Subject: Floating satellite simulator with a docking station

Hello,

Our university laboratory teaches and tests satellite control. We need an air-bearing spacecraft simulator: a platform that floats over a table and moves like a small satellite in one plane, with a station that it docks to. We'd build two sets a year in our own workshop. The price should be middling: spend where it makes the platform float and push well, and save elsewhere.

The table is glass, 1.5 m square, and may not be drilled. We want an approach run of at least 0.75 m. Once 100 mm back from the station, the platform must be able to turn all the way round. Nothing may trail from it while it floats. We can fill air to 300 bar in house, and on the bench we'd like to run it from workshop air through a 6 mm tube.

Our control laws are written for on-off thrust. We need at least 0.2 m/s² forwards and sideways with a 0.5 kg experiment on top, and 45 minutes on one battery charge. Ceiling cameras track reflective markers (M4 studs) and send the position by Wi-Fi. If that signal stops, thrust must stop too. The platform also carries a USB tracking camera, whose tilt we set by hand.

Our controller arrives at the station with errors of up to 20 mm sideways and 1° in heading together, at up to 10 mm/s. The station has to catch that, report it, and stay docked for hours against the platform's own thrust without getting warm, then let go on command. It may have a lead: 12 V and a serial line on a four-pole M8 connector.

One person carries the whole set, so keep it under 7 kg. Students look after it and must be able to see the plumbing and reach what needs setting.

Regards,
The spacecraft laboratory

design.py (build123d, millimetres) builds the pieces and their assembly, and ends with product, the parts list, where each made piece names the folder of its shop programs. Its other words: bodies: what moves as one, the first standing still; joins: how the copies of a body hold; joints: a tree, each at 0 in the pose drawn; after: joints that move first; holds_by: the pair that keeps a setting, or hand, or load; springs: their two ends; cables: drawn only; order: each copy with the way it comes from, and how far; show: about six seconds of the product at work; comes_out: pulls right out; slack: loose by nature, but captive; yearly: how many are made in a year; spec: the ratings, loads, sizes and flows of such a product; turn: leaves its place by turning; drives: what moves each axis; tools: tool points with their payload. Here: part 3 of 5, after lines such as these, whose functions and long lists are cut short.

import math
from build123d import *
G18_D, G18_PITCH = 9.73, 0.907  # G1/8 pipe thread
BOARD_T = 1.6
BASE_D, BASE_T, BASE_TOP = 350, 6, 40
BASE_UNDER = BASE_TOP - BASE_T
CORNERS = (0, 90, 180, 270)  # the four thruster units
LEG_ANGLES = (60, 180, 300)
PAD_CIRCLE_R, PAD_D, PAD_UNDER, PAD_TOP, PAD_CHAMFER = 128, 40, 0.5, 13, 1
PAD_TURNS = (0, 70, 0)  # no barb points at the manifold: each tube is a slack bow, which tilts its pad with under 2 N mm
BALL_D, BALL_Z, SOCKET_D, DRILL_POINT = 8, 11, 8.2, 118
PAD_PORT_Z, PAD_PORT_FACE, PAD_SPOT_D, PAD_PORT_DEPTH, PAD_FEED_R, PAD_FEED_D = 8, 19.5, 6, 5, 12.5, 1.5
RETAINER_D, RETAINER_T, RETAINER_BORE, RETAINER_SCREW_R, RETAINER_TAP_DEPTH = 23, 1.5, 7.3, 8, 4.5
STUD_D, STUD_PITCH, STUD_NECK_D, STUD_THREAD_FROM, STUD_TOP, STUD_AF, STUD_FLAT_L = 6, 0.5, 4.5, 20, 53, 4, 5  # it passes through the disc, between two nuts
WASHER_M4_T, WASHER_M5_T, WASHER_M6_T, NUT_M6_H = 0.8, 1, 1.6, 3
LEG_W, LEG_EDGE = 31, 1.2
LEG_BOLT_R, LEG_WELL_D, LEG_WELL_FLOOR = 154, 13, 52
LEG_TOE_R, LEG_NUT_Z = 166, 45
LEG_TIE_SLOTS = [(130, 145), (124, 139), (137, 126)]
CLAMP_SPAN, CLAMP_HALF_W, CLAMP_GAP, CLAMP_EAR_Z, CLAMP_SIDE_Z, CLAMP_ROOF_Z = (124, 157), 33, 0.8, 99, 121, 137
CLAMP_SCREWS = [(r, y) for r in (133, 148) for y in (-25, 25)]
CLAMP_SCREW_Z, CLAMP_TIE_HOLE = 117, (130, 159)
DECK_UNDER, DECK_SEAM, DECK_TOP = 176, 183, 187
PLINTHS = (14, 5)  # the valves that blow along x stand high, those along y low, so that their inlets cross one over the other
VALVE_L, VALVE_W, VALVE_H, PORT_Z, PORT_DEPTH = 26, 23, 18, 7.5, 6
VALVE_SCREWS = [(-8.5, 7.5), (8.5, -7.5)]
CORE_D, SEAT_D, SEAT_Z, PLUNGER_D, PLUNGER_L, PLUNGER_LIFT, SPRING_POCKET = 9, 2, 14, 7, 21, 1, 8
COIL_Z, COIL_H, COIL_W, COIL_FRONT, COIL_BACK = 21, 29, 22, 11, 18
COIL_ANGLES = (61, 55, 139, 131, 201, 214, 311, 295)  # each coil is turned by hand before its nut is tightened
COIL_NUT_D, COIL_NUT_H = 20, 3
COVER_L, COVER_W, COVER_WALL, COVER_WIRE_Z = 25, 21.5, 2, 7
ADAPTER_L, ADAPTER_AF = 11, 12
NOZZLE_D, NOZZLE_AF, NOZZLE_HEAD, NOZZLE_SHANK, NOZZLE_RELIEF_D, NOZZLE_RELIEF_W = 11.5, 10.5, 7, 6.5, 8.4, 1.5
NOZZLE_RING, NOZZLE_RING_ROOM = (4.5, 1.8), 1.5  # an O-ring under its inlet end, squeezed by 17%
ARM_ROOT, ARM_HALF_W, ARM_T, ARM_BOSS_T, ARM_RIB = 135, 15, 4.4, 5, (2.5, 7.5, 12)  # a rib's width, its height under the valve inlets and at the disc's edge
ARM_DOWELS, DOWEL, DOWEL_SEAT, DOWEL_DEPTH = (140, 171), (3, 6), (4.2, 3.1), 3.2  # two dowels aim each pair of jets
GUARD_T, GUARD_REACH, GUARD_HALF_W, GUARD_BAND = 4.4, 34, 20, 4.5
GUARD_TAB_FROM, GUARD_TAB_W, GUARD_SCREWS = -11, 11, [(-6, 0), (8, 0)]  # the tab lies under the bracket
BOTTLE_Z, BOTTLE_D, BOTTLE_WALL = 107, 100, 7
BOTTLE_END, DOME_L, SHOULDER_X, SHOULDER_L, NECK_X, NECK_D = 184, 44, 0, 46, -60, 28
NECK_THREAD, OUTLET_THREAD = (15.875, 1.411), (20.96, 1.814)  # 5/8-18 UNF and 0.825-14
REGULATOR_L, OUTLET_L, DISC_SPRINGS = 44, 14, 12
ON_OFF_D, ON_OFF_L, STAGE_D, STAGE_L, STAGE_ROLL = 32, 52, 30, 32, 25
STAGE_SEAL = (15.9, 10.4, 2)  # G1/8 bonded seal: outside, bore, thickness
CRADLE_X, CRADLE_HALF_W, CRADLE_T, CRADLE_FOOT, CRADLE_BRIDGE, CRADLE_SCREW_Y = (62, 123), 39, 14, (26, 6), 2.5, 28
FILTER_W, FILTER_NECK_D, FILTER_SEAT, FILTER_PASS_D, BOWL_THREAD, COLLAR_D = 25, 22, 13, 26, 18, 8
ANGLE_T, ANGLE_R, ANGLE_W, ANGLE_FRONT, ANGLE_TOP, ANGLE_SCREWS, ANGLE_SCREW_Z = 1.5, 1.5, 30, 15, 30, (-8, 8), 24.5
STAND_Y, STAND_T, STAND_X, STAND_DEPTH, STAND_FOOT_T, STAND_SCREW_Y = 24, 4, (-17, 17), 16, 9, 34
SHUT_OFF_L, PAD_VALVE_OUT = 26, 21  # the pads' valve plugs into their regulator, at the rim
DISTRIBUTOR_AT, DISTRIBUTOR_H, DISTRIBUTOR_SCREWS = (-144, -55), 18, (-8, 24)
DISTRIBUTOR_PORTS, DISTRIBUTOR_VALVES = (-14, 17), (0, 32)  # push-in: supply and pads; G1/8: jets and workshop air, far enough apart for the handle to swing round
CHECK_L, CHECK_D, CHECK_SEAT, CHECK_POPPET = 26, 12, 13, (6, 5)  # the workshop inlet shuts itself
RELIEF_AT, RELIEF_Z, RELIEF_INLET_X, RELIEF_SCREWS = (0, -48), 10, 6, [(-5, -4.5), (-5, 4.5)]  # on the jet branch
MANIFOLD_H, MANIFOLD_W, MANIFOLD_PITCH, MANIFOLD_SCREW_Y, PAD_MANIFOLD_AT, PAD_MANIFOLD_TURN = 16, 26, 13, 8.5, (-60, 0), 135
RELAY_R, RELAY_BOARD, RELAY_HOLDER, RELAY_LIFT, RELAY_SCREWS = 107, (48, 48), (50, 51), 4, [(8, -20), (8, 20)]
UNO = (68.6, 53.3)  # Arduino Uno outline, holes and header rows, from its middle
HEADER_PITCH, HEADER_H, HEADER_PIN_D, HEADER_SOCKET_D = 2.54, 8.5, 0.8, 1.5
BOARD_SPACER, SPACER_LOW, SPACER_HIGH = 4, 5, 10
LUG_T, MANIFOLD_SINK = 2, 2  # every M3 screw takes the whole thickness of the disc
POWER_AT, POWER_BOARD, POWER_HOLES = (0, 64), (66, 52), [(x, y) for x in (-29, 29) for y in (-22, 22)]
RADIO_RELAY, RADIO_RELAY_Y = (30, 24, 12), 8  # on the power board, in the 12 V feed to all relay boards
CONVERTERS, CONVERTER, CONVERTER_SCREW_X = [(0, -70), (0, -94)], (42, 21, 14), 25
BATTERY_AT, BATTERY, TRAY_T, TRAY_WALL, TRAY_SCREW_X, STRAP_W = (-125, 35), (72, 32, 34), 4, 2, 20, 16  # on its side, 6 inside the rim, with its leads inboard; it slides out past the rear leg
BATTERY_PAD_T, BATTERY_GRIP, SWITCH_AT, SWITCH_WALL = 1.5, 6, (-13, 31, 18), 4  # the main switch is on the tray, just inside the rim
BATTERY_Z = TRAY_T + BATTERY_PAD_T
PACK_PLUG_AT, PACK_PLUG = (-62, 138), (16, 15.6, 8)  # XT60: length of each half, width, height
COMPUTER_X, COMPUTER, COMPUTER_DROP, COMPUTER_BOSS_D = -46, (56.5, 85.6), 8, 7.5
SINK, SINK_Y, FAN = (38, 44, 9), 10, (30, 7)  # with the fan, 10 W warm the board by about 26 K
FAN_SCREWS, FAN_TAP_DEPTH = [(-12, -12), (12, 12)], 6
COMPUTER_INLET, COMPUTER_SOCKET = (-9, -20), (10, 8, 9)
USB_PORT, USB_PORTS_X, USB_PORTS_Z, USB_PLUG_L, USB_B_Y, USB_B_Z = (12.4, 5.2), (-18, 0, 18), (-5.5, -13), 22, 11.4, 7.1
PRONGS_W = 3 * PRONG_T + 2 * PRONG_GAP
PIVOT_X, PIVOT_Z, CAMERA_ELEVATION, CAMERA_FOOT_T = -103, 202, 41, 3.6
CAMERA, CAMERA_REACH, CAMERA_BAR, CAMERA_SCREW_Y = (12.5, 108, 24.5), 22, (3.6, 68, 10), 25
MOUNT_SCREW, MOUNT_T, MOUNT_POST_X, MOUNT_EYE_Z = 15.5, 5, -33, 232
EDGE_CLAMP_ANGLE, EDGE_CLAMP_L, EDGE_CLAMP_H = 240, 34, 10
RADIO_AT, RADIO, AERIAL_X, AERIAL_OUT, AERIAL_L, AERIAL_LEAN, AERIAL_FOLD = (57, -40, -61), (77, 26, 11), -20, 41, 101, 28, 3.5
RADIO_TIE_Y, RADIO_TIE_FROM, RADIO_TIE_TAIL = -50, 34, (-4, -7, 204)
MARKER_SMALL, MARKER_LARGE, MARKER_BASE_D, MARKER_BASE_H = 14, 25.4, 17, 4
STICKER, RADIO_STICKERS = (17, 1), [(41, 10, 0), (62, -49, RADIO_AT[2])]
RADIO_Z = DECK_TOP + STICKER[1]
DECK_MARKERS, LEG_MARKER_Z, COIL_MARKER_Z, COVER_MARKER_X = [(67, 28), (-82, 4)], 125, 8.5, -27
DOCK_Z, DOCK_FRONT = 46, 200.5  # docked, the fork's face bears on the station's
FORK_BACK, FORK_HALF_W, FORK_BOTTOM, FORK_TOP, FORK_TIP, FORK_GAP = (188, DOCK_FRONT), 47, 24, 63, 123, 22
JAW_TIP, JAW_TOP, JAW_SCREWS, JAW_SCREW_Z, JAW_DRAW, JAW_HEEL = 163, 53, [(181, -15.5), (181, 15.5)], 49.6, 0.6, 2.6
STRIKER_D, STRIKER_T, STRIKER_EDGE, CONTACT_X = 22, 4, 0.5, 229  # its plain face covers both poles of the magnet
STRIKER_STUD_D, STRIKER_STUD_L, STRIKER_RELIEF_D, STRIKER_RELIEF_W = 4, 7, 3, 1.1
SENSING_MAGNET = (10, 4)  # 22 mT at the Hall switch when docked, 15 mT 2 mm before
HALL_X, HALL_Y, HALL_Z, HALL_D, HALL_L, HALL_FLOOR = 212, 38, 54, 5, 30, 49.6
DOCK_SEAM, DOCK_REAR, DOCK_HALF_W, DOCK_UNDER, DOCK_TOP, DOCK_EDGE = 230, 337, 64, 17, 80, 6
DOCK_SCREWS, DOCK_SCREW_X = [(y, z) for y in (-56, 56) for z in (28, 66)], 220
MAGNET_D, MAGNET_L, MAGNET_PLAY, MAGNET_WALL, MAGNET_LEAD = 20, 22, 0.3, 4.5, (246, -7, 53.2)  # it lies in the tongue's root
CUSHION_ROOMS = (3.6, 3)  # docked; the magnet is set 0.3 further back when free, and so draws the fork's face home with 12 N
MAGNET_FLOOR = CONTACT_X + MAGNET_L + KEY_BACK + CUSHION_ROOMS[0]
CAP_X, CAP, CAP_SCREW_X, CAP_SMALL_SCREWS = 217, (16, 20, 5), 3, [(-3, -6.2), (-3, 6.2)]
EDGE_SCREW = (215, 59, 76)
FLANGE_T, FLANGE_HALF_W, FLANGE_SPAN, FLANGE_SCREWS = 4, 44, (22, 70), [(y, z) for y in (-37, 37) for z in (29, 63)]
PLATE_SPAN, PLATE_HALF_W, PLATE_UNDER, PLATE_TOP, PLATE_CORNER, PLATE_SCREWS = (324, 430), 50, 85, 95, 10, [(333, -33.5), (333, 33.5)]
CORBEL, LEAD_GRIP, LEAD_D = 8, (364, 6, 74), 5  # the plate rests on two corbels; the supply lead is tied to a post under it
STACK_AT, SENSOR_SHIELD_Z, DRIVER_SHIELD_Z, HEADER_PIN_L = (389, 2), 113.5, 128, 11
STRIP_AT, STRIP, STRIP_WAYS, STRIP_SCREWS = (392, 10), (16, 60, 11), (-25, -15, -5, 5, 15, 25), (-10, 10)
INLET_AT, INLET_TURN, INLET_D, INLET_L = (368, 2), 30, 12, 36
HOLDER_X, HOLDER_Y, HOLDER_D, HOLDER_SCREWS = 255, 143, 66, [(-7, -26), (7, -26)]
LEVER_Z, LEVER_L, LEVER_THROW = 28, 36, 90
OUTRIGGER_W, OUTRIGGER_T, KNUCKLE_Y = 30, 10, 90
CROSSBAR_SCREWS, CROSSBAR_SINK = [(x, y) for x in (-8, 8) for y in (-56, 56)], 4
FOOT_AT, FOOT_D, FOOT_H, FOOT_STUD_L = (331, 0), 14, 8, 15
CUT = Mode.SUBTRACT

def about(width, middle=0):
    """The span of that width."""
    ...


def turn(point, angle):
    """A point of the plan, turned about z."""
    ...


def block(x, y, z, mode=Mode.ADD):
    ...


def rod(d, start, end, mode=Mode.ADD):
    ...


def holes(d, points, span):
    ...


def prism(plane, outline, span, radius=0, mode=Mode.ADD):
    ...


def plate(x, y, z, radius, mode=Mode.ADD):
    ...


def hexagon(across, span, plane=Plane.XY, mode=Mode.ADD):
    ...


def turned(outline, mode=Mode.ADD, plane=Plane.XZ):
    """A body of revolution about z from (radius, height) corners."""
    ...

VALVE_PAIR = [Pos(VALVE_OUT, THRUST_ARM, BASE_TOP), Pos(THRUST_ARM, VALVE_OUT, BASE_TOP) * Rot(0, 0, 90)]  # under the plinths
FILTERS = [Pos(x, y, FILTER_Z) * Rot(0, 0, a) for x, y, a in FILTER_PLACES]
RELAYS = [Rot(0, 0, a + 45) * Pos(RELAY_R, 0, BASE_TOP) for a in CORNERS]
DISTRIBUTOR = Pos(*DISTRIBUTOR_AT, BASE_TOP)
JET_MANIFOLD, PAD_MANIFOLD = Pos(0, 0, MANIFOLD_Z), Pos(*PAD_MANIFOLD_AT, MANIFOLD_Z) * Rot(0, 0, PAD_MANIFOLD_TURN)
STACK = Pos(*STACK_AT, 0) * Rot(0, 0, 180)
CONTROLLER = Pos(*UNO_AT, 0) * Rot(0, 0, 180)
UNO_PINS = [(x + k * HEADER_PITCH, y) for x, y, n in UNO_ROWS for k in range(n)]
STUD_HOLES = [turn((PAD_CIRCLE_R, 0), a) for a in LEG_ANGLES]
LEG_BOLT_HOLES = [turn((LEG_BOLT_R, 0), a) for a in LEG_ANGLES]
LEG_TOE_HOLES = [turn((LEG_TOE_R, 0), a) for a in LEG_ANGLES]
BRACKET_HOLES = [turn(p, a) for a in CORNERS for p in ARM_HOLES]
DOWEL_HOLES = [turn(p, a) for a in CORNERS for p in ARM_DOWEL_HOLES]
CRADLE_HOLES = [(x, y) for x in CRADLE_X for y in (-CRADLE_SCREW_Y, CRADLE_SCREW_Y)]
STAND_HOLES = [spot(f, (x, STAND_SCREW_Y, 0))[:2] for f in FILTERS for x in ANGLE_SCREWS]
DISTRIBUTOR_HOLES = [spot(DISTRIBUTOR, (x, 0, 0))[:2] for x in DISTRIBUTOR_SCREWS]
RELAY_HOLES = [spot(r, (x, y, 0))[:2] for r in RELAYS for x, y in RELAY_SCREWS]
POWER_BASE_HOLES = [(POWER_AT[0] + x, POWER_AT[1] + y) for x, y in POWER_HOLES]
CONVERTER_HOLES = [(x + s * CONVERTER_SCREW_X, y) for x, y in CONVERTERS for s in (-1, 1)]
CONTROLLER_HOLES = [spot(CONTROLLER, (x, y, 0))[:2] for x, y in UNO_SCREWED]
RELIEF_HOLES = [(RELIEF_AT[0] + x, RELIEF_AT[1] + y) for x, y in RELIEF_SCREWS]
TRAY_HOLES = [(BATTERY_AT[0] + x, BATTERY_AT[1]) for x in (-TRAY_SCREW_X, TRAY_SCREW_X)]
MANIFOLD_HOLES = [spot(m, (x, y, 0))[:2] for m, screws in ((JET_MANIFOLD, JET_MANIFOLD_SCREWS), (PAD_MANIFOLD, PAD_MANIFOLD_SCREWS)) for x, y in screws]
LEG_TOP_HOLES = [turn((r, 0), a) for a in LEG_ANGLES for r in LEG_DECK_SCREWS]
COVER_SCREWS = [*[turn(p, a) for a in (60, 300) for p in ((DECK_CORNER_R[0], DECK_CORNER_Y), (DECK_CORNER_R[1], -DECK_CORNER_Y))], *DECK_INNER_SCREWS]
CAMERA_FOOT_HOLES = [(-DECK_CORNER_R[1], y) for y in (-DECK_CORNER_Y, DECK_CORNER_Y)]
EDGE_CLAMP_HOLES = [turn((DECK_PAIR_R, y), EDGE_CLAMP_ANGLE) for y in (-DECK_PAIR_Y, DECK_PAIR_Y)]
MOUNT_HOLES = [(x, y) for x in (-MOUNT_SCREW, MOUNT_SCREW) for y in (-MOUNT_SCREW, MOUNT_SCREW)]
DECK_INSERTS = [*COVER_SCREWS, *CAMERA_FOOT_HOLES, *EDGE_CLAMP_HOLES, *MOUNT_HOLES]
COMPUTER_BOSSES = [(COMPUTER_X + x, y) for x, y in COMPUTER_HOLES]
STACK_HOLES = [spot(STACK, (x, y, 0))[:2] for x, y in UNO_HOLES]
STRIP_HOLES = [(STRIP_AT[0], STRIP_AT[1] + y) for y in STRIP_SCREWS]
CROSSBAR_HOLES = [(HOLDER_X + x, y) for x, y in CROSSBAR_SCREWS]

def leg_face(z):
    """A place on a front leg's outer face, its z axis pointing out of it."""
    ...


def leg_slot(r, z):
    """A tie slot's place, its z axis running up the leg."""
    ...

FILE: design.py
def make_leg_tie():
    """Through a leg's slot and round its inner face, with the wires on the +y side."""
    half = LEG_W / 2
    with BuildPart() as tie:
        with BuildSketch():
            inside = Polygon((-1.5, -half), (-1.5, half), (-4, half + 3.2), (-9, half + 3.2), (-11.4, half), (-11.4, -half), align=None, mode=Mode.PRIVATE)
            offset(inside, 1)
            add(inside, mode=CUT)
        extrude(amount=1.25, both=True)
        block((-14, -9.5), (half + 3, half + 7), about(4.5))
    return tie.part


def make_lead_tie():
    """Round the supply lead, which runs along x, and round the post beside it."""
    left, right = -LEAD_D / 2 - 0.2, 1.5 * LEAD_D
    with BuildPart() as tie:
        block(about(2.5), (left - 1, right + 1), about(8))
        block(about(2.5), (left, right), about(6), CUT)
        block(about(4.5), (right + 1, right + 5), about(4.5))
    return tie.part


def make_sticker():
    with BuildPart() as sticker:
        plate(about(STICKER[0]), about(STICKER[0]), (0, STICKER[1]), 0.5)
    return sticker.part


def make_marker_base():
    with BuildPart() as base:
        turned([(0, 0), (MARKER_BASE_D / 2, 0), (MARKER_BASE_D / 2, 1.5), (4, 2.8), (3, MARKER_BASE_H), (2, MARKER_BASE_H), (2, MARKER_BASE_H + 5), (0, MARKER_BASE_H + 5)])
    return base.part


def make_marker(d):
    with BuildPart() as ball:
        with Locations((0, 0, math.sqrt(d * d / 4 - 9))):
            Sphere(d / 2)
        block(about(d), about(d), (-d, 0), CUT)
        holes(4, [(0, 0)], (0, 6.5))
    return ball.part


def make_electromagnet():
    with BuildPart() as magnet:
        turned([(0, 0), (4, 0), (4, 0.3), (8.5, 0.3), (8.5, 0), (MAGNET_D / 2, 0), (MAGNET_D / 2, MAGNET_L), (2, MAGNET_L), (2, MAGNET_L - 7), (0, MAGNET_L - 7)])
    return magnet.part


def make_terminal_strip():
    """It hangs from z = 0."""
    with BuildPart() as strip:
        plate(about(STRIP[0]), about(STRIP[1]), (-STRIP[2], 0), 1)
        for y in STRIP_WAYS:
            for side in (-1, 1):
                rod(4, (side * 3, y, -STRIP[2] / 2), (side * STRIP[0], y, -STRIP[2] / 2), CUT)
                holes(3.5, [(side * 4, y)], (-STRIP[2], 2 - STRIP[2]))
        holes(2.5, [(0, y) for y in STRIP_SCREWS], (-STRIP[2], 0))
        holes(4.6, [(0, y) for y in STRIP_SCREWS], (-STRIP[2], -7))
    return strip.part


def make_supply_socket():
    """The lead leaves at z = 0."""
    r = INLET_D / 2
    with BuildPart() as socket:
        turned([(0, 0), (3.5, 0), (4.2, 10), (r, 13), (r, INLET_L), (4, INLET_L), (4, INLET_L - 7), (3, INLET_L - 7), (3, INLET_L - 1), (0, INLET_L - 1)])
        holes(1, [turn((1.8, 0), a) for a in (27, 153, 222, 318)], (INLET_L - 7, INLET_L))
    return socket.part


def make_suction_holder():
    """Its lug points to -y."""
    r = HOLDER_D / 2
    with BuildPart() as holder:
        with BuildSketch(Plane.XZ):
            with BuildLine():
                Polyline((r - 2, 3), (r, 1.5), (r, 0), (r - 6, 0), (r - 10, 1.5), (0, 2), (0, LEVER_Z + 3), (4, LEVER_Z + 3), (4, LEVER_Z - 6), (10, LEVER_Z - 6), (11, 18))
                RadiusArc((11, 18), (r - 2, 3), 28)
            make_face()
        revolve(axis=Axis.Z)
        plate(about(24), (HOLDER_SCREWS[0][1] - 6, -8), (3, DOCK_UNDER), 3)
        rod(3, (-9, 0, LEVER_Z), (9, 0, LEVER_Z))
        holes(4, HOLDER_SCREWS, (DOCK_UNDER - 9, DOCK_UNDER))
    return holder.part


def make_suction_lever():
    """Down, as drawn, its cam has drawn up the cup's middle; the pivot is the origin."""
    with BuildPart() as lever:
        rod(12, (-8.5, 0, 0), (8.5, 0, 0))
        prism(Plane.YZ, [(0, 6), (14, 4), (27, -3), (LEVER_L, -10), (LEVER_L - 3, -12.5), (24, -6), (12, -1.5), (0, -4)], about(17), 1)
        block(about(8.4), (-7, 8), about(14), CUT)
        rod(3.1, (-9, 0, 0), (9, 0, 0), CUT)
    return lever.part


def make_levelling_foot():
    with BuildPart() as foot:
        turned([(0, 0), (FOOT_D / 2, 0), (FOOT_D / 2, 3), (3.5, FOOT_H - 3), (2, FOOT_H), (2, FOOT_H + FOOT_STUD_L), (0, FOOT_H + FOOT_STUD_L)])
        hexagon(7, (FOOT_H - 3, FOOT_H))
    return foot.part


# Where every copy lies. A screw's z axis points out of its head.
FLIP, TO_X, TO_REAR, TO_Y = Rot(180, 0, 0), Rot(0, 90, 0), Rot(0, -90, 0), Rot(-90, 0, 0)
HERE = Location()


def on_level(points, z, turned_by=HERE):
    return [Pos(x, y, z) * turned_by for x, y in points]


def on_each(hosts, *local):
    return [host * place for host in hosts for place in local]


UNITS = [Rot(0, 0, a) for a in CORNERS]
PLINTH_FEET = on_each(UNITS, *VALVE_PAIR)
VALVES = [foot * Pos(0, 0, high) for foot, high in zip(PLINTH_FEET, 2 * (PLINTHS + PLINTHS[::-1]))]

COILS = [Pos(v.position) * Pos(0, 0, COIL_Z) * Rot(0, 0, a) for v, a in zip(VALVES, COIL_ANGLES)]
VALVE_INLETS = on_each(VALVES, Pos(-VALVE_L / 2, 0, PORT_Z) * TO_REAR)
PADS = [Pos(x, y, 0) * Rot(0, 0, a) for (x, y), a in zip(STUD_HOLES, PAD_TURNS)]
REGULATOR = Pos(NECK_X, 0, BOTTLE_Z) * TO_REAR
REGULATOR_PORTS = [REGULATOR * Rot(0, 0, a) * Pos(13, 0, 12) * TO_X for a in CORNERS]
STAGE = REGULATOR * Pos(0, 0, REGULATOR_L + ON_OFF_L + STAGE_SEAL[2]) * Rot(0, 0, -90 - STAGE_ROLL)
STAGE_GAUGE, STAGE_OUTLET = STAGE * Pos(0, 13, STAGE_L / 2) * TO_Y, STAGE * Pos(13, 0, STAGE_L / 2) * TO_X
FILTER_GAUGES = on_each(FILTERS, Pos(0, -FILTER_W / 2 - 3, 0) * Rot(90, 0, 0))
SHUT_OFF, NON_RETURN = [DISTRIBUTOR * Pos(x, 0, DISTRIBUTOR_H) * Rot(0, 0, a) for x, a in zip(DISTRIBUTOR_VALVES, (-135, 0))]
PAD_VALVE = FILTERS[1] * Pos(PAD_VALVE_OUT, 0, 0) * Rot(-135, 0, 0) * TO_X
FILTER_ELBOWS = [FILTERS[0], FILTERS[1] * Pos(PAD_VALVE_OUT + SHUT_OFF_L - 14, 0, 0)]
MANIFOLD_INLETS = [JET_MANIFOLD * Pos(2 * MANIFOLD_PITCH + 6, 0, 0) * TO_X, PAD_MANIFOLD * Pos(MANIFOLD_W / 2 + 6, 0, 0) * TO_X]
RELAY_BOARDS = on_each(RELAYS, Pos(0, 0, RELAY_LIFT))
TRAY = Pos(*BATTERY_AT, BASE_TOP)
SWITCH = TRAY * Pos(*SWITCH_AT) * TO_REAR
PACK_CONNECTOR = Pos(*PACK_PLUG_AT, BASE_TOP + STICKER[1] + PACK_PLUG[2] / 2)
BOARD_Z = BASE_TOP + BOARD_SPACER
UNOS = [CONTROLLER * Pos(0, 0, BOARD_Z), STACK * Pos(0, 0, PLATE_TOP + SPACER_LOW)]
POWER_PLACE = Pos(*POWER_AT, BOARD_Z)
SHIELDS = [STACK * Pos(0, 0, SENSOR_SHIELD_Z), STACK * Pos(0, 0, DRIVER_SHIELD_Z)]
COMPUTER_PLACE = Pos(COMPUTER_X, 0, DECK_UNDER - COMPUTER_DROP)
FAN_PLACE = COMPUTER_PLACE * Pos(0, SINK_Y, -BOARD_T - SINK[2])
USB_PLUGS = [COMPUTER_PLACE * Pos(x, -COMPUTER[1] / 2 - 2, USB_PORTS_Z[1]) for x in USB_PORTS_X]
USB_B_PLUG = UNOS[0] * Pos(-UNO[0] / 2 - 6, USB_B_Y, USB_B_Z)
RELAY_PINS = (6, 10, 12, 8)  # the first of two neighbours: D11 and D10, D7 and D6, D5 and D4, D9 and D8; none of them stirs at a reset
CONTROL_PLUGS = [UNOS[0] * Pos(UNO_PINS[k][0] + HEADER_PITCH / 2, UNO_PINS[k][1], BOARD_T + HEADER_H) for k in RELAY_PINS]
POWER_PLUG = COMPUTER_PLACE * Pos(*COMPUTER_INLET, -BOARD_T - COMPUTER_SOCKET[2])
CAMERA_ARM = Pos(PIVOT_X, 0, PIVOT_Z) * Rot(0, CAMERA_ELEVATION - 180, 0)
RADIO_PLACE = Pos(*RADIO_AT[:2], RADIO_Z) * Rot(0, 0, RADIO_AT[2])
SIDE_STICKERS = [Rot(0, 0, LEG_ANGLES[0]) * leg_face(LEG_MARKER_Z), COILS[6] * Pos(COIL_FRONT, 0, COIL_MARKER_Z) * TO_X]
SMALL_MARKERS = on_each([Pos(*DECK_MARKERS[0], DECK_TOP), *SIDE_STICKERS], Pos(0, 0, STICKER[1]))
LARGE_MARKERS = [Pos(*DECK_MARKERS[1], DECK_TOP + STICKER[1]), COILS[3] * Pos(COVER_MARKER_X, 0, COIL_H)]
CLAMP_HOLES = [(-r, y) for r, y in CLAMP_SCREWS]
CAPS = on_level([(CAP_X, -HALL_Y), (CAP_X, HALL_Y)], DOCK_TOP)
HOLDERS = [Pos(HOLDER_X, 0, 0) * Rot(0, 0, a) * Pos(0, HOLDER_Y, 0) for a in (180, 0)]
KNUCKLES = [(HOLDER_X, -KNUCKLE_Y), (HOLDER_X, KNUCKLE_Y)]
STRIP_PLACE = Pos(*STRIP_AT, PLATE_UNDER)
CUSHION_SEATS = (MAGNET_FLOOR - CUSHION_ROOMS[0], MAGNET_FLOOR + MAGNET_WALL)

PLATFORM = {
    "Base disc": [Pos(0, 0, BASE_UNDER)],
    "Ball stud": on_each(PADS, Pos(0, 0, BALL_Z)),
    "Stud washer": on_each(PADS, Pos(0, 0, BASE_UNDER) * FLIP, Pos(0, 0, BASE_TOP)),
    "Stud nut": on_each(PADS, Pos(0, 0, BASE_UNDER - WASHER_M6_T) * FLIP, Pos(0, 0, BASE_TOP + WASHER_M6_T)),
    "Front leg": [Rot(0, 0, a) for a in LEG_ANGLES if a != 180],
    "Leg tie": [Rot(0, 0, a) * leg_slot(*LEG_TIE_SLOTS[-1]) * side for a, side in ((LEG_ANGLES[0], FLIP), (LEG_ANGLES[2], HERE))],
    "Rear leg": [Rot(0, 0, 180)],
    "Rear leg cap": [Rot(0, 0, 180)],
    "Leg bolt": on_level(LEG_BOLT_HOLES, LEG_WELL_FLOOR + WASHER_M5_T),
    "Leg washer": on_level(LEG_BOLT_HOLES, LEG_WELL_FLOOR) + on_level(LEG_BOLT_HOLES, BASE_UNDER, FLIP),
    "Leg nut": on_level(LEG_BOLT_HOLES, BASE_UNDER - WASHER_M5_T, FLIP),
    "Toe nut": [Rot(0, 0, a) * Pos(LEG_TOE_R, 0, LEG_NUT_Z) for a in LEG_ANGLES],
    "Toe screw": on_level(LEG_TOE_HOLES, BASE_UNDER, FLIP),
    "Leg insert": on_level(LEG_TOP_HOLES, DECK_UNDER),
    "Clamp insert": on_level(CLAMP_HOLES, BOTTLE_Z - CLAMP_GAP / 2),
    "Clamp screw": on_level(CLAMP_HOLES, CLAMP_SCREW_Z),
    "Deck": [HERE],
    "Deck screw": on_level(LEG_TOP_HOLES, DECK_SEAM),
    "Deck insert": on_level(DECK_INSERTS, DECK_SEAM),
    "Deck cover": [HERE],
    "Deck cover screw": on_level(COVER_SCREWS, DECK_TOP),
    "Thruster bracket": UNITS[::2],
    "Mirrored thruster bracket": UNITS[1::2],
    "Valve insert": on_each(VALVES, *on_level(VALVE_SCREWS, 0)),
    "Guard insert": on_each(PLINTH_FEET, *on_level(GUARD_SCREWS, 0, FLIP)),
    "Bracket dowel": on_level(DOWEL_HOLES, BASE_TOP - DOWEL[1] / 2),
    "Bracket screw": on_level(BRACKET_HOLES, BASE_TOP + ARM_BOSS_T),
    "Bracket nut": on_level(BRACKET_HOLES, BASE_UNDER, FLIP),
    "Valve body": VALVES,
    "Valve spring": on_each(VALVES, Pos(0, 0, SEAT_Z + PLUNGER_L - SPRING_POCKET)),
    "Valve screw": on_each(VALVES, *on_level(VALVE_SCREWS, VALVE_H)),
    "Valve inlet": VALVE_INLETS,
    "Nozzle adapter": on_each(VALVES, Pos(VALVE_L / 2, 0, PORT_Z) * TO_X),
    "Nozzle seal": on_each(VALVES, Pos(VALVE_L / 2 + ADAPTER_L - NOZZLE_SHANK - NOZZLE_RING_ROOM / 2, 0, PORT_Z) * TO_X),
    "Nozzle": on_each(VALVES, Pos(VALVE_L / 2 + ADAPTER_L, 0, PORT_Z) * TO_X),
    "Valve coil": COILS,
    "Coil nut": on_each(COILS, Pos(0, 0, COIL_H)),
    "Connector cover": COILS,
    "Connector screw": on_each(COILS, Pos(-COIL_BACK - COVER_L, 0, COIL_H / 2) * TO_REAR),
    "Guard": on_each(PLINTH_FEET, Pos(0, 0, -GUARD_T)),
    "Guard screw": on_each(PLINTH_FEET, *on_level(GUARD_SCREWS, -GUARD_T, FLIP)),
    "Cradle": [Pos(x, 0, 0) for x in CRADLE_X],
    "Cradle screw": on_level(CRADLE_HOLES, BASE_UNDER, FLIP),
    "Air bottle": [REGULATOR],
    "Bottle tie": [Pos(x, 0, BOTTLE_Z) for x in CRADLE_X],
    "Regulator body": [REGULATOR],
    "Regulator bonnet": [REGULATOR],
    "Regulator piston": [REGULATOR],
    "Regulator disc stack": [REGULATOR],
    "Regulator piston seal": [REGULATOR * Pos(0, 0, 37.3)],
    "Regulator outlet seal": [REGULATOR * Pos(0, 0, REGULATOR_L + OUTLET_L - 3)],
    "Regulator neck seal": [REGULATOR * Pos(0, 0, -1.2)],
    "Regulator pin valve": [REGULATOR],
    "Regulator pin spring": [REGULATOR],
    "Regulator inlet filter": [REGULATOR * Pos(0, 0, -15)],
    "Burst plug": REGULATOR_PORTS[::2],
    "Bottle gauge": [REGULATOR_PORTS[1]],
    "Fill nipple": [REGULATOR_PORTS[3]],
    "On-off adapter": [REGULATOR * Pos(0, 0, REGULATOR_L)],
    "Second stage": [STAGE],
    "Stage seal": [STAGE],
    "Safety valve": [STAGE * Pos(-13, 0, STAGE_L / 2) * TO_REAR],
    "Stage gauge": [STAGE_GAUGE],
    "Stage gauge dial": [STAGE_GAUGE * Pos(0, 0, 18.5)],
    "Stage outlet": [STAGE_OUTLET],
    "Distributor": [DISTRIBUTOR],
    "Distributor screw": on_level(DISTRIBUTOR_HOLES, BASE_UNDER, FLIP),
    "Shut-off valve": [SHUT_OFF],
    "Non-return valve": [NON_RETURN],
    "Non-return poppet": [NON_RETURN * Pos(0, 0, CHECK_SEAT - CHECK_POPPET[1])],
    "Non-return spring": [NON_RETURN],
    "Pad valve": [PAD_VALVE],
    "Relief valve": [Pos(*RELIEF_AT, BASE_TOP)],
    "Relief silencer": [Pos(*RELIEF_AT, BASE_TOP) * Pos(46, 0, RELIEF_Z) * TO_X],
    "Jet manifold": [JET_MANIFOLD],
    "Pad manifold": [PAD_MANIFOLD],
    "Manifold inlet": MANIFOLD_INLETS,
    "Manifold screw": on_level(MANIFOLD_HOLES, BASE_UNDER - MANIFOLD_H + MANIFOLD_SINK, FLIP),
    "Regulator stand": FILTERS,
    "Stand screw": on_level(STAND_HOLES, BASE_UNDER, FLIP),
    "Regulator angle": FILTERS,
    "Angle screw": on_each(FILTERS, *[Pos(x, STAND_Y - ANGLE_T, ANGLE_SCREW_Z) * Rot(90, 0, 0) for x in ANGLE_SCREWS]),
    "Filter regulator": FILTERS,
    "Filter knob": FILTERS,
    "Filter ring nut": FILTERS,
    "Filter bowl": FILTERS,
    "Filter latch": FILTERS,
    "Filter drain": FILTERS,
    "Filter collar": on_each(FILTERS, Pos(FILTER_W / 2, 0, 0) * TO_X, Pos(-FILTER_W / 2, 0, 0) * TO_REAR),
    "Filter gauge": FILTER_GAUGES,
    "Filter gauge dial": on_each(FILTER_GAUGES, Pos(0, 0, 13.5)),
    "Plug-in elbow": FILTER_ELBOWS,
    "Relay holder": RELAYS,
    "Relay board": RELAY_BOARDS,
    "Relay screw": on_level(RELAY_HOLES, BASE_TOP + RELAY_LIFT + BOARD_T),
    "Board spacer": on_level([*CONTROLLER_HOLES, *POWER_BASE_HOLES], BASE_TOP),
    "Board screw": on_level([*CONTROLLER_HOLES, *POWER_BASE_HOLES], BOARD_Z + BOARD_T),
    "Microcontroller": UNOS[:1],
    "Microcontroller parts": UNOS[:1],
    "Microcontroller USB socket": UNOS[:1],
    "Control plug": CONTROL_PLUGS,
    "Power board": [POWER_PLACE],
    "Radio relay": [POWER_PLACE * Pos(0, RADIO_RELAY_Y, BOARD_T)],
    "Converter 12 V": [Pos(*CONVERTERS[0], BASE_TOP)],
    "Converter 5 V": [Pos(*CONVERTERS[1], BASE_TOP)],
    "Lug screw": on_level([*CONVERTER_HOLES, *RELIEF_HOLES], BASE_TOP + LUG_T),
    "Battery tray": [TRAY],
    "Tray screw": on_level(TRAY_HOLES, BASE_TOP + TRAY_T),
    "Battery pad": [TRAY * Pos(0, 0, TRAY_T)],
    "Battery": [TRAY * Pos(0, 0, BATTERY_Z)],
    "Battery strap": [TRAY],
    "Pack socket pad": [Pos(PACK_PLUG_AT[0] + STICKER[0] / 2, PACK_PLUG_AT[1], BASE_TOP)],
    "Pack socket": [PACK_CONNECTOR],
    "Pack plug": [PACK_CONNECTOR],
    "Main switch": [SWITCH],
    "Main switch nut": [SWITCH * Pos(0, 0, SWITCH_WALL)],
    "Computer": [COMPUTER_PLACE],
    "Computer fan": [FAN_PLACE],
    "Fan screw": on_each([FAN_PLACE], *on_level(FAN_SCREWS, -FAN[1], FLIP)),
    "Computer insert": on_level(COMPUTER_BOSSES, DECK_UNDER - COMPUTER_DROP, FLIP),
    "Computer plug": [POWER_PLUG],
    "Computer screw": on_level(COMPUTER_BOSSES, DECK_UNDER - COMPUTER_DROP - BOARD_T, FLIP),
    "USB-A plug": USB_PLUGS,
    "USB-B plug": [USB_B_PLUG],
    "Camera foot": [HERE],
    "Camera foot screw": on_level(CAMERA_FOOT_HOLES, DECK_TOP + CAMERA_FOOT_T),
    "Camera bolt": [Pos(PIVOT_X, PRONGS_W / 2, PIVOT_Z) * TO_Y],
    "Camera nut": [Pos(PIVOT_X, -PRONGS_W / 2, PIVOT_Z) * Rot(90, 0, 0)],
    "Pronged mount": [HERE],
    "Mount spacer": on_level(MOUNT_HOLES, DECK_TOP),
    "Mount screw": on_level(MOUNT_HOLES, DECK_TOP + SPACER_HIGH + MOUNT_T),
    "Edge clamp": [Rot(0, 0, EDGE_CLAMP_ANGLE)],
    "Edge clamp screw": on_level(EDGE_CLAMP_HOLES, DECK_TOP + EDGE_CLAMP_H),
    "Radio adapter": [RADIO_PLACE],
    "Radio plug": [RADIO_PLACE],
    "Radio aerial": [RADIO_PLACE * Pos(AERIAL_X, -AERIAL_OUT, RADIO[2] / 2) * Rot(0, -AERIAL_LEAN, 0)],
    "USB socket": [RADIO_PLACE * Pos(RADIO[0] / 2 + 8, 0, RADIO[2] / 2)],
    "Radio tie": [Pos(0, RADIO_TIE_Y, 0)],
    "Adhesive pad": on_level(DECK_MARKERS, DECK_TOP) + [Pos(x, y, DECK_TOP) * Rot(0, 0, a) for x, y, a in RADIO_STICKERS] + SIDE_STICKERS,
    "Marker base": SMALL_MARKERS + LARGE_MARKERS,
    "Small marker": on_each(SMALL_MARKERS, Pos(0, 0, MARKER_BASE_H)),
    "Large marker": on_each(LARGE_MARKERS, Pos(0, 0, MARKER_BASE_H)),
    "Docking fork": [HERE],
    "Fork insert": on_level(JAW_SCREWS, BASE_TOP - JAW_DRAW),
    "Fork jaw": [HERE],
    "Jaw screw": on_level(JAW_SCREWS, JAW_SCREW_Z),
    "Striker insert": [Pos(CONTACT_X - STRIKER_T, 0, DOCK_Z) * TO_X],
    "Striker": [Pos(CONTACT_X - STRIKER_T, 0, DOCK_Z) * TO_X],
    "Sensing magnet": [Pos(FORK_BACK[1] - SENSING_MAGNET[1], y, HALL_Z) * TO_X for y in (-HALL_Y, HALL_Y)],
}
PLUNGERS = {"Valve plunger": VALVES}
HUB = {"Manifold collar": [JET_MANIFOLD * Pos(0, 0, MANIFOLD_H / 2)]}
PAD_PARTS = {
    "Pad housing": PADS,
    "Carbon disc": PADS,
    "Pad barb": on_each(PADS, Pos(-PAD_PORT_FACE, 0, PAD_PORT_Z) * TO_REAR),
    "Pad retainer": on_each(PADS, Pos(0, 0, PAD_TOP)),
    "Retainer screw": on_each(PADS, *on_level([(0, -RETAINER_SCREW_R), (0, RETAINER_SCREW_R)], PAD_TOP + RETAINER_T)),
}
CAMERA_HEAD = {
    "Camera arm": [CAMERA_ARM],
    "Camera": [CAMERA_ARM * Pos(CAMERA_REACH, 0, 0)],
    "Camera screw": [CAMERA_ARM * Pos(CAMERA_REACH - CAMERA_BAR[0], y, 0) * TO_REAR for y in (-CAMERA_SCREW_Y, CAMERA_SCREW_Y)],
    "Camera plug": [CAMERA_ARM * Pos(CAMERA_REACH + CAMERA[0] / 2, CAMERA[1] / 2, 0)],
}
LEVERS = {"Suction lever": on_each(HOLDERS, Pos(0, 0, LEVER_Z))}
STATION = {
    "Dock front": [HERE],
    "Hall sensor": on_level([(HALL_X, -HALL_Y), (HALL_X, HALL_Y)], HALL_FLOOR),
    "Sensor cap": CAPS,
    "Cap screw": on_each(CAPS, Pos(CAP_SCREW_X, 0, 2)),
    "Cap small screw": on_each(CAPS, *on_level(CAP_SMALL_SCREWS, 2)),
    "Edge screw": [Pos(EDGE_SCREW[0], side * EDGE_SCREW[1], EDGE_SCREW[2]) for side in (-1, 1)],
    "Dock tongue": [HERE],
    "Electromagnet": [Pos(CONTACT_X, 0, DOCK_Z) * TO_X],
    "Magnet key": [Pos(CONTACT_X + MAGNET_L, 0, DOCK_Z) * TO_X],
    "Magnet cushion": [Pos(x + room / 2, 0, DOCK_Z) * TO_X for x, room in zip(CUSHION_SEATS, CUSHION_ROOMS)],
    "Magnet washer": [Pos(CUSHION_SEATS[1] + CUSHION_ROOMS[1], 0, DOCK_Z) * TO_X],
    "Magnet screw": [Pos(CUSHION_SEATS[1] + CUSHION_ROOMS[1] + WASHER_M4_T, 0, DOCK_Z) * TO_X],
    "Tongue holder": [HERE],
    "Tongue insert": [Pos(DOCK_SEAM, y, z) * TO_X for y, z in FLANGE_SCREWS],
    "Tongue screw": [Pos(DOCK_SEAM + FLANGE_T, y, z) * TO_X for y, z in FLANGE_SCREWS],
    "Dock frame": [HERE],
    "Frame insert": [Pos(DOCK_SEAM, y, z) * TO_REAR for y, z in DOCK_SCREWS],
    "Frame screw": [Pos(DOCK_SCREW_X, y, z) * TO_REAR for y, z in DOCK_SCREWS],
    "Stand insert": on_level([*CROSSBAR_HOLES, FOOT_AT], DOCK_UNDER, FLIP),
    "Levelling foot": [Pos(*FOOT_AT, 0)],
    "Foot nut": [Pos(*FOOT_AT, DOCK_UNDER) * FLIP],
    "Crossbar": [Pos(HOLDER_X, 0, 0)],
    "Crossbar screw": on_level(CROSSBAR_HOLES, DOCK_UNDER - OUTRIGGER_T + CROSSBAR_SINK, FLIP),
    "Knuckle insert": on_level(KNUCKLES, DOCK_UNDER),
    "Outrigger": HOLDERS,
    "Knuckle washer": on_level(KNUCKLES, DOCK_UNDER + OUTRIGGER_T + 2),
    "Knuckle bolt": on_level(KNUCKLES, DOCK_UNDER + OUTRIGGER_T + 2 + WASHER_M5_T),
    "Suction holder": HOLDERS,
    "Holder screw": on_each(HOLDERS, *on_level(HOLDER_SCREWS, DOCK_UNDER + OUTRIGGER_T)),
    "Board plate": [HERE],
    "Plate insert": on_level(PLATE_SCREWS, PLATE_UNDER),
    "Plate screw": on_level(PLATE_SCREWS, PLATE_TOP),
    "Terminal strip": [STRIP_PLACE],
    "Strip screw": on_level(STRIP_HOLES, PLATE_UNDER - 7, FLIP),
    "Lead tie": [Pos(*LEAD_GRIP)],
    "Supply socket": [Pos(*INLET_AT, INLET_D / 2) * Rot(0, 0, INLET_TURN) * TO_Y],
    "Stack spacer": on_level(STACK_HOLES, PLATE_TOP),
    "Stack screw": on_level(STACK_HOLES, PLATE_TOP + SPACER_LOW + BOARD_T),
    "Dock microcontroller": UNOS[1:],
    "Dock microcontroller parts": UNOS[1:],
    "Dock microcontroller USB socket": UNOS[1:],
    "Sensor shield": SHIELDS[:1],
    "Sensor shield headers": SHIELDS[:1],
    "Sensor shield pin": on_each(SHIELDS[:1], *on_level(UNO_PINS, 0)),
    "Driver shield": SHIELDS[1:],
    "Driver shield headers": SHIELDS[1:],
    "Driver shield pin": on_each(SHIELDS[1:], *on_level(UNO_PINS, 0)),
}
PLACES = {**STATION, **LEVERS, **HUB, **PLATFORM, **PLUNGERS, **PAD_PARTS, **CAMERA_HEAD}


def placed(name, piece):
    return [place * piece for place in PLACES[name]]


GREY, LIGHT_GREY, WHITE, BLACK = "#868b8f plastic", "#b7babd plastic", "#eeede7 plastic", "#1d1e20 plastic"
RED, ORANGE, YELLOW, BLUE = "#d92a24 plastic", "#ff6608 plastic", "#f0b41c plastic", "#1477d4 plastic"
VALVE = "solenoid valve 2/2, directly acting, closed at rest, M5, 2 mm seat, 8 bar"
BOTTLE_REGULATOR = "bottle regulator 310 to 55 bar with gauge, fill nipple and burst discs"
SECOND_STAGE = "second-stage regulator, inlet to 200 bar, 1.2 mm seat, set to 8 bar, G1/8, with gauge"
FILTER_REGULATOR = "relieving filter regulator 25 mm, 5 um, 0.5 to 7 bar, 6 mm push-in, with gauge"
RELIEF_VALVE = "relief valve set to 7.5 bar, 6 mm push-in, with silencer"
NON_RETURN_VALVE = "non-return valve, 6 mm push-in inlet to R1/8 taper with PTFE coat, opens at 0.2 bar, 10 bar"
AIR_BEARING = "flat round porous carbon air bearing 40 x 13, lapped and flow-tested, M3 port"
SUCTION_HOLDER = "lever suction holder 66 mm with side lug, 2 x M4"
JET_MANIFOLD_UNIT = "push-in manifold G1/8 to 8 x 4 mm and 1 x 6 mm, 10 bar"
TUBE_FITTING = "push-in pneumatic fitting, R1/8 taper with PTFE coat, 6 mm tube, straight, 10 bar"
MICROCONTROLLER = "Arduino Uno microcontroller board, 5 V 0.3 W"
RADIO_ADAPTER = "USB Wi-Fi radio adapter with whip aerial, 5 V 1 W"
HEADER_SET = "stacking header set 10, 8, 8 and 6 pins, 2.54 mm pitch"


def made(folder, material, finish):
    return {"folder": folder, "material": material, "finish": finish}


def printed(folder, colour, material="PLA"):
    return made(folder, material, colour)


def standard(name, finish="stainless steel"):
    return {"bought": name, "finish": finish}


def unit(name, material, finish, grams, *threads):
    return {"bought": name, "material": material, "finish": finish, "grams": grams, **({"threads": list(threads)} if threads else {})}


def thread(male, d, pitch, start, end):
    """Between two points, or two heights on the piece's z axis."""
    start, end = [p if isinstance(p, tuple) else (0, 0, p) for p in (start, end)]
    return {"male": male, "d": d, "pitch": pitch, "from": start, "to": end}


def g18(male, start, end):
    return thread(male, G18_D, G18_PITCH, start, end)


PIECES = {
    "Base disc": made("base_disc", "PC", "clear"),
    "Pad housing": unit(AIR_BEARING, "aluminium", "aluminium", 30, thread(False, 3, 0.5, (-PAD_PORT_FACE, 0, PAD_PORT_Z), (PAD_PORT_DEPTH - PAD_PORT_FACE, 0, PAD_PORT_Z)),
                        *[thread(False, 2.5, 0.45, (0, y, PAD_TOP), (0, y, PAD_TOP - RETAINER_TAP_DEPTH)) for y in (-RETAINER_SCREW_R, RETAINER_SCREW_R)]),
    "Carbon disc": unit(AIR_BEARING, "graphite", "#2b2b2d plastic", 8),
    "Pad barb": unit("barb fitting M3 with sealing ring, for 4 mm tube", "brass", "nickel", 0.7, thread(True, 3, 0.5, 0, -3)),
    "Ball stud": unit("air-bearing ball mounting screw M6 x 0.5, 8 mm ball", "stainless steel", "stainless steel", 9.5, thread(True, STUD_D, STUD_PITCH, STUD_TOP - BALL_Z, STUD_THREAD_FROM - BALL_Z)),
    "Pad retainer": unit("air-bearing retainer for an 8 mm ball", "stainless steel", "stainless steel", 4.3),
    "Retainer screw": standard("ISO7045 M2.5x5"),
    "Stud washer": unit("large or penny washer ISO7093 M6, 18 x 1.6, zinc steel", "mild steel", "zinc steel", 2.8),
    "Stud nut": standard("ISO4035 M6x0.5"),
    "Front leg": printed("front_leg", GREY, "PETG"),
    "Leg tie": {**unit("nylon cable tie 2.5 wide, 80 N, blue, drawn tight and trimmed", "pa66", BLUE, 0.3), "flexible": True},
    "Rear leg": printed("rear_leg", GREY, "PETG"),
    "Rear leg cap": printed("rear_leg_cap", GREY, "PETG"),
    "Leg bolt": standard("ISO4762 M5x30"),
    "Leg washer": standard("ISO7089 M5"),
    "Leg nut": standard("ISO7040 M5"),
    "Toe nut": standard("ISO4032 M3"),
    "Toe screw": standard("ISO7045 M3x16"),
    "Leg insert": standard("INSERT M4x6", "brass"),
    "Clamp insert": standard("INSERT M4x6", "brass"),
    "Clamp screw": standard("ISO7045 M4x16"),
    "Deck": printed("deck", LIGHT_GREY, "PETG"),
    "Deck screw": standard("ISO10642 M4x12"),
    "Deck insert": standard("INSERT M3x4", "brass"),
    "Deck cover": printed("deck_cover", LIGHT_GREY),
    "Deck cover screw": standard("ISO10642 M3x8"),
    "Thruster bracket": printed("thruster_bracket", WHITE, "PETG"),
    "Mirrored thruster bracket": printed("mirrored_thruster_bracket", WHITE, "PETG"),
    "Valve insert": standard("INSERT M3x4", "brass"),
    "Guard insert": standard("INSERT M3x4", "brass"),
    "Bracket dowel": standard("ISO2338 3x6"),
    "Bracket screw": standard("ISO7045 M3x16"),
    "Bracket nut": standard("ISO10511 M3"),
    "Valve body": unit(VALVE, "aluminium", "#85898c paint", 36, thread(True, 8, 0.75, COIL_Z + COIL_H + COIL_NUT_H, COIL_Z + COIL_H),
                       *[thread(False, 5, 0.8, (side * VALVE_L / 2, 0, PORT_Z), (side * (VALVE_L / 2 - PORT_DEPTH), 0, PORT_Z)) for side in (1, -1)]),
    "Valve plunger": unit(VALVE, "stainless steel 430", "steel", 5.5),

    "Valve spring": unit(VALVE, "stainless spring steel", "steel", 0.1),
    "Valve screw": standard("ISO7045 M3x25"),
    "Valve inlet": unit("miniature straight push-in fitting M5 with sealing ring, 4 mm tube, round body 8 mm, inner hexagon, 10 bar", "brass", "black paint", 3.2, thread(True, 5, 0.8, 0, -4)),
    "Nozzle adapter": unit("thread adapter M5 male with sealing ring to G1/8 female", "brass", "nickel", 7, thread(True, 5, 0.8, 0, -4.5), g18(False, ADAPTER_L, ADAPTER_L - NOZZLE_SHANK - NOZZLE_RING_ROOM)),
    "Nozzle seal": standard("ORING 4.5x1.8", "black rubber"),
    "Nozzle": {**made("nozzle", "acetal (POM)", "#77797b plastic"), "threads": [g18(True, -NOZZLE_RELIEF_W, -NOZZLE_SHANK)]},
    "Valve coil": unit("solenoid coil 22 mm, 12 V 4.5 W", "pa6", "#2a2b2c plastic", 50, thread(False, 3, 0.5, (-COIL_BACK, 0, COIL_H / 2), (7 - COIL_BACK, 0, COIL_H / 2))),
    "Coil nut": unit("round coil nut M8 x 0.75", "aluminium", "aluminium", 2.8, thread(False, 8, 0.75, 0, COIL_NUT_H)),
    "Connector cover": printed("connector_cover", WHITE, "PETG"),
    "Connector screw": standard("ISO7045 M3x30"),
    "Guard": printed("guard", RED),
    "Guard screw": standard("ISO7045 M3x8"),
    "Cradle": printed("cradle", WHITE),
    "Cradle screw": standard("TAPPING 2.9x13"),
    "Air bottle": unit("carbon-wound air bottle 1.1 L, 300 bar, 5/8-18 UNF neck, filled", "carbon fibre over aluminium", "#0d0e0f paint", 1100, thread(False, *NECK_THREAD, 0, -18)),
    "Bottle tie": {**unit("nylon cable tie 4.8 wide, 220 N, drawn tight and trimmed", "pa66", BLACK, 2.5), "flexible": True},
    "Regulator body": unit(BOTTLE_REGULATOR, "aluminium", "black paint", 46, thread(True, *NECK_THREAD, 0, -16), thread(True, 22, 1, 36, 28),
                           *[g18(False, (*turn((13, 0), a), 12), (*turn((6.5, 0), a), 12)) for a in CORNERS]),
    "Regulator bonnet": unit(BOTTLE_REGULATOR, "aluminium", "black paint", 25, thread(True, *OUTLET_THREAD, REGULATOR_L, REGULATOR_L + OUTLET_L - 4), thread(False, 22, 1, 28, 36)),
    "Regulator piston": unit(BOTTLE_REGULATOR, "brass", "brass", 15),
    "Regulator disc stack": unit(BOTTLE_REGULATOR, "spring steel", "blackened steel", 11),
    "Regulator piston seal": unit(BOTTLE_REGULATOR, "urethane rubber", "black rubber", 0.1),
    "Regulator outlet seal": unit(BOTTLE_REGULATOR, "urethane rubber", "black rubber", 0.2),
    "Regulator neck seal": unit(BOTTLE_REGULATOR, "urethane rubber", "black rubber", 0.2),
    "Regulator pin valve": unit(BOTTLE_REGULATOR, "brass", "brass", 1.5),
    "Regulator pin spring": unit(BOTTLE_REGULATOR, "stainless spring steel", "steel", 0.3),
    "Regulator inlet filter": unit(BOTTLE_REGULATOR, "sintered bronze", "bronze", 0.7),
    "Burst plug": unit(BOTTLE_REGULATOR, "stainless steel", "stainless steel", 5, g18(True, 0, -6)),
    "Bottle gauge": unit(BOTTLE_REGULATOR, "brass", "chrome", 18, g18(True, 0, -5)),
    "Fill nipple": unit(BOTTLE_REGULATOR, "stainless steel", "stainless steel", 10, g18(True, 0, -6)),
    "On-off adapter": unit("on/off bottle adapter 0.825-14 to G1/8, 200 bar", "aluminium", "black paint", 95, thread(False, *OUTLET_THREAD, 0, OUTLET_L - 4), g18(False, ON_OFF_L, ON_OFF_L - 9)),
    "Second stage": unit(SECOND_STAGE, "aluminium", "black paint", 58, g18(True, 0, -7 - STAGE_SEAL[2]),
                         *[g18(False, (13 * x, 13 * y, STAGE_L / 2), (5.5 * x, 5.5 * y, STAGE_L / 2)) for x, y in ((1, 0), (-1, 0), (0, 1))]),
    "Stage seal": unit("bonded seal G1/8, steel with an NBR lip", "steel", "zinc steel", 1.3),
    "Safety valve": unit("safety valve set to 9 bar, 5 mm seat, R1/8 taper with PTFE coat", "brass", "brass", 17, g18(True, 0, -6)),
    "Stage gauge": unit(SECOND_STAGE, "brass", "chrome", 24, g18(True, 0, -5)),
    "Stage gauge dial": unit(SECOND_STAGE, "aluminium", "#303338 paint", 1),
    "Stage outlet": unit(TUBE_FITTING, "brass", "nickel", 14, g18(True, 0, -6)),
    "Distributor": unit("push-in distributor 2 x G1/8 and 2 x 6 mm, 10 bar", "pbt", BLACK, 20, *[g18(False, (x, 0, DISTRIBUTOR_H), (x, 0, 10)) for x in DISTRIBUTOR_VALVES],
                        *[thread(False, 3, 0.5, (x, 0, 0), (x, 0, 7.5)) for x in DISTRIBUTOR_SCREWS]),
    "Distributor screw": standard("ISO7045 M3x12"),
    "Shut-off valve": unit("miniature shut-off valve, R1/8 taper with PTFE coat, to 6 mm push-in, 10 bar", "pbt", BLACK, 16, g18(True, 0, -6)),
    "Non-return valve": unit(NON_RETURN_VALVE, "aluminium", "black paint", 7, g18(True, 0, -6)),
    "Non-return poppet": unit(NON_RETURN_VALVE, "pom", BLACK, 0.2),
    "Non-return spring": unit(NON_RETURN_VALVE, "stainless spring steel", "steel", 0.1),
    "Pad valve": unit("miniature venting shut-off valve, 6 mm stem to 6 mm push-in, 10 bar", "pbt", BLACK, 12),
    "Relief valve": unit(RELIEF_VALVE, "aluminium", "black paint", 22, g18(False, (46, 0, RELIEF_Z), (39, 0, RELIEF_Z))),
    "Relief silencer": unit(RELIEF_VALVE, "sintered bronze", "bronze", 6, g18(True, 0, -6)),
    "Jet manifold": unit(JET_MANIFOLD_UNIT, "pbt", BLACK, 32, g18(False, (2 * MANIFOLD_PITCH + 6, 0, 0), (2 * MANIFOLD_PITCH - 2, 0, 0))),
    "Manifold collar": unit(JET_MANIFOLD_UNIT, "pom", BLUE, 0.3),
    "Pad manifold": unit("push-in manifold G1/8 to 3 x 4 mm, 10 bar", "pbt", BLACK, 17, g18(False, (MANIFOLD_W / 2 + 6, 0, 0), (MANIFOLD_W / 2 - 2, 0, 0))),
    "Manifold inlet": unit(TUBE_FITTING, "brass", "nickel", 14, g18(True, 0, -6)),
    "Manifold screw": standard("ISO7045 M3x20"),
    "Regulator stand": printed("regulator_stand", WHITE),
    "Stand screw": standard("TAPPING 2.9x13"),
    "Regulator angle": made("regulator_angle", "stainless steel 304", "stainless steel"),
    "Angle screw": standard("TAPPING 2.9x9.5"),
    "Filter regulator": unit(FILTER_REGULATOR, "pa6", "#b9bbbc plastic", 36, thread(True, FILTER_NECK_D, 1, 22, FILTER_SEAT), thread(False, BOWL_THREAD, 1, -29, -22),
                             g18(False, (0, -FILTER_W / 2 - 3, 0), (0, 3 - FILTER_W / 2, 0))),
    "Filter knob": unit(FILTER_REGULATOR, "pom", BLUE, 6),
    "Filter ring nut": unit("ring nut M22 x 1 for a regulator's neck", "pa6", BLACK, 2.5, thread(False, FILTER_NECK_D, 1, FILTER_SEAT + ANGLE_T, FILTER_SEAT + ANGLE_T + 7)),
    "Filter bowl": unit(FILTER_REGULATOR, "pc", "#cfccbf plastic", 8, thread(True, BOWL_THREAD, 1, -29, -23)),
    "Filter latch": unit(FILTER_REGULATOR, "pom", BLUE, 0.6),
    "Filter drain": unit(FILTER_REGULATOR, "pom", BLUE, 2),
    "Filter collar": unit(FILTER_REGULATOR, "pom", BLUE, 0.3),
    "Filter gauge": unit(FILTER_REGULATOR, "abs", BLACK, 14, g18(True, 0, -5)),
    "Filter gauge dial": unit(FILTER_REGULATOR, "aluminium", "white paint", 1),
    "Plug-in elbow": unit("plug-in elbow, 6 mm stem to 6 mm tube, 10 bar", "pbt", BLACK, 4),
    "Relay holder": printed("relay_holder", RED),
    "Relay board": made("relay_board", "FR4", "#123f86 plastic"),
    "Relay screw": standard("ISO7045 M3x12"),
    "Board spacer": unit("round spacer M3 x 4, bore 3.2, outside 6, nylon", "pa66", WHITE, 0.1),
    "Board screw": standard("ISO7045 M3x12"),
    "Microcontroller": unit(MICROCONTROLLER, "FR4", "#0f6a72 paint", 12),
    "Microcontroller parts": unit(MICROCONTROLLER, "pbt", BLACK, 9),
    "Microcontroller USB socket": unit(MICROCONTROLLER, "steel", "nickel", 4),
    "Control plug": unit("two-way crimp pin plug, 2.54 mm pitch", "pbt", BLACK, 0.3),
    "Power board": made("power_board", "FR4", "#17703a plastic"),
    "Radio relay": unit("radio relay module 12 V, 5 A contact that closes only while its signal arrives, with latching hand-held stop button", "pbt", BLACK, 15),
    "Converter 12 V": unit("potted step-down converter 13 to 17 V in, 12 V 5 A out, with leads", "aluminium", "black paint", 28),
    "Converter 5 V": unit("potted step-down converter 13 to 17 V in, 5 V 4 A out, with leads", "aluminium", "black paint", 28),
    "Lug screw": standard("ISO7045 M3x8"),
    "Battery tray": printed("battery_tray", WHITE),
    "Tray screw": standard("ISO10642 M3x10"),
    "Battery pad": unit("non-slip rubber pad 30 x 60 x 1.5", "rubber", "black rubber", 3),
    "Battery": unit("lithium polymer battery pack 14.8 V 1.4 Ah with protection board and thermistor", "lithium polymer", "#2c2f36 plastic", 160),
    "Battery strap": unit("hook-and-loop strap 16 x 200", "fabric", "black fabric", 3),
    "Pack socket pad": unit("double-sided adhesive pad 17 x 17 x 1", "pvc", WHITE, 0.2),
    "Pack socket": unit("XT60 connector, shrouded half, 30 A", "pa66", YELLOW, 3.5),
    "Pack plug": unit("XT60 connector, half on the pack's lead, 30 A", "pa66", YELLOW, 3.5),
    "Main switch": unit("miniature toggle switch M6, on-off, 6 A 30 V DC", "brass", "nickel", 4.5, thread(True, 6, 0.75, 9, 0.5)),
    "Main switch nut": standard("ISO4035 M6x0.75"),
    "Computer": unit("single-board computer 85.6 x 56.5 with heat sink, 5 V 10 W", "FR4", "#39424a paint", 80,
                     *[thread(False, 2.5, 0.45, (x, SINK_Y + y, -BOARD_T - SINK[2]), (x, SINK_Y + y, FAN_TAP_DEPTH - BOARD_T - SINK[2])) for x, y in FAN_SCREWS]),
    "Computer fan": unit("fan 30 x 30 x 7, 5 V 0.5 W, with its lead to the computer's header", "pbt", BLACK, 6),
    "Fan screw": standard("ISO7045 M2.5x12"),
    "Computer insert": standard("INSERT M2.5x4", "brass"),
    "Computer plug": unit("keyed two-way crimp plug, 5 A", "pa66", WHITE, 0.6),
    "Computer screw": standard("ISO7045 M2.5x6"),
    "USB-A plug": unit("USB-A plug, moulded on its lead", "pvc", BLACK, 5),
    "USB-B plug": unit("angled USB-B plug, moulded on its lead", "pvc", BLACK, 6),
    "Camera foot": printed("camera_foot", WHITE, "PETG"),
    "Camera foot screw": standard("ISO7045 M3x12"),
    "Camera bolt": standard("ISO4762 M5x25"),
    "Camera nut": standard("ISO4032 M5"),
    "Camera arm": printed("camera_arm", BLACK),
    "Camera": unit("stereo tracking camera 108 x 24.5 x 12.5, USB, 5 V 1.5 W", "aluminium", "#cfd1d3 paint", 55,
                   *[thread(False, 3, 0.5, (0, y, 0), (6, y, 0)) for y in (-CAMERA_SCREW_Y, CAMERA_SCREW_Y)]),
    "Camera screw": standard("ISO7045 M3x8"),
    "Camera plug": unit("USB 3 micro-B plug, moulded on its lead", "pvc", "#2f6ca8 plastic", 4),
    "Pronged mount": printed("pronged_mount", RED, "PETG"),
    "Mount spacer": unit("round spacer M3 x 10, bore 3.2, outside 6, nylon", "pa66", WHITE, 0.2),
    "Mount screw": standard("ISO7045 M3x25"),
    "Edge clamp": printed("edge_clamp", RED),
    "Edge clamp screw": standard("ISO7045 M3x20"),
    "Radio adapter": unit(RADIO_ADAPTER, "abs", "#f6f6f6 plastic", 16),
    "Radio plug": unit(RADIO_ADAPTER, "steel", "nickel", 5),
    "Radio aerial": unit(RADIO_ADAPTER, "tpe", "#e8e8e6 plastic", 9),
    "USB socket": unit("USB-A socket, moulded on its extension lead", "pvc", BLACK, 7),
    "Radio tie": {**unit("nylon cable tie 2.5 wide, 80 N, drawn tight and trimmed", "pa66", BLACK, 0.6), "flexible": True},
    "Adhesive pad": unit("double-sided adhesive pad 17 x 17 x 1", "pvc", WHITE, 0.2),
    "Marker base": unit("self-adhesive marker base with M4 stud", "abs", BLACK, 0.7, thread(True, 4, 0.7, MARKER_BASE_H + 5, MARKER_BASE_H)),
    "Small marker": unit("reflective motion-capture marker 14 mm, M4", "abs", "#b4b4b2 paint", 1.5, thread(False, 4, 0.7, 0, 6.5)),
    "Large marker": unit("reflective motion-capture marker 25.4 mm, M4", "abs", "#b4b4b2 paint", 8, thread(False, 4, 0.7, 0, 6.5)),
    "Docking fork": printed("docking_fork", RED),
    "Fork insert": standard("INSERT M4x6", "brass"),
    "Fork jaw": printed("fork_jaw", RED),
    "Jaw screw": standard("ISO7045 M4x16"),
    "Striker insert": standard("INSERT M4x6", "brass"),
    "Striker": {**made("striker", "free-cutting steel 11SMnPb30", "zinc steel"), "threads": [thread(True, STRIKER_STUD_D, 0.7, -STRIKER_RELIEF_W, -STRIKER_STUD_L)]},
    "Sensing magnet": standard("MAGNET 10x4", "nickel"),
    "Dock front": printed("dock_front", BLACK),
    "Electromagnet": unit("permanent holding electromagnet 20 x 22, 40 N with no current, released by a 9 V 0.4 A pulse", "steel", "zinc steel", 40, thread(False, 4, 0.7, MAGNET_L, MAGNET_L - 7)),
    "Magnet key": printed("magnet_key", BLACK),
    "Magnet cushion": unit("silicone rubber washer 4.2 x 10 x 4, 30 Shore A", "silicone rubber", "black rubber", 0.3),
    "Magnet washer": standard("ISO7089 M4"),
    "Magnet screw": standard("ISO7045 M4x20"),  # with a nylon patch: it sets the magnet's depth
    "Hall sensor": unit("omnipolar Hall switch 15 mT, side-sensing, in a 5 x 30 barrel, 5 V, with lead", "brass", "nickel", 3),
    "Sensor cap": printed("sensor_cap", "#3a3c3e plastic"),
    "Cap screw": standard("TAPPING 2.9x9.5"),
    "Cap small screw": standard("TAPPING 2.2x6.5"),
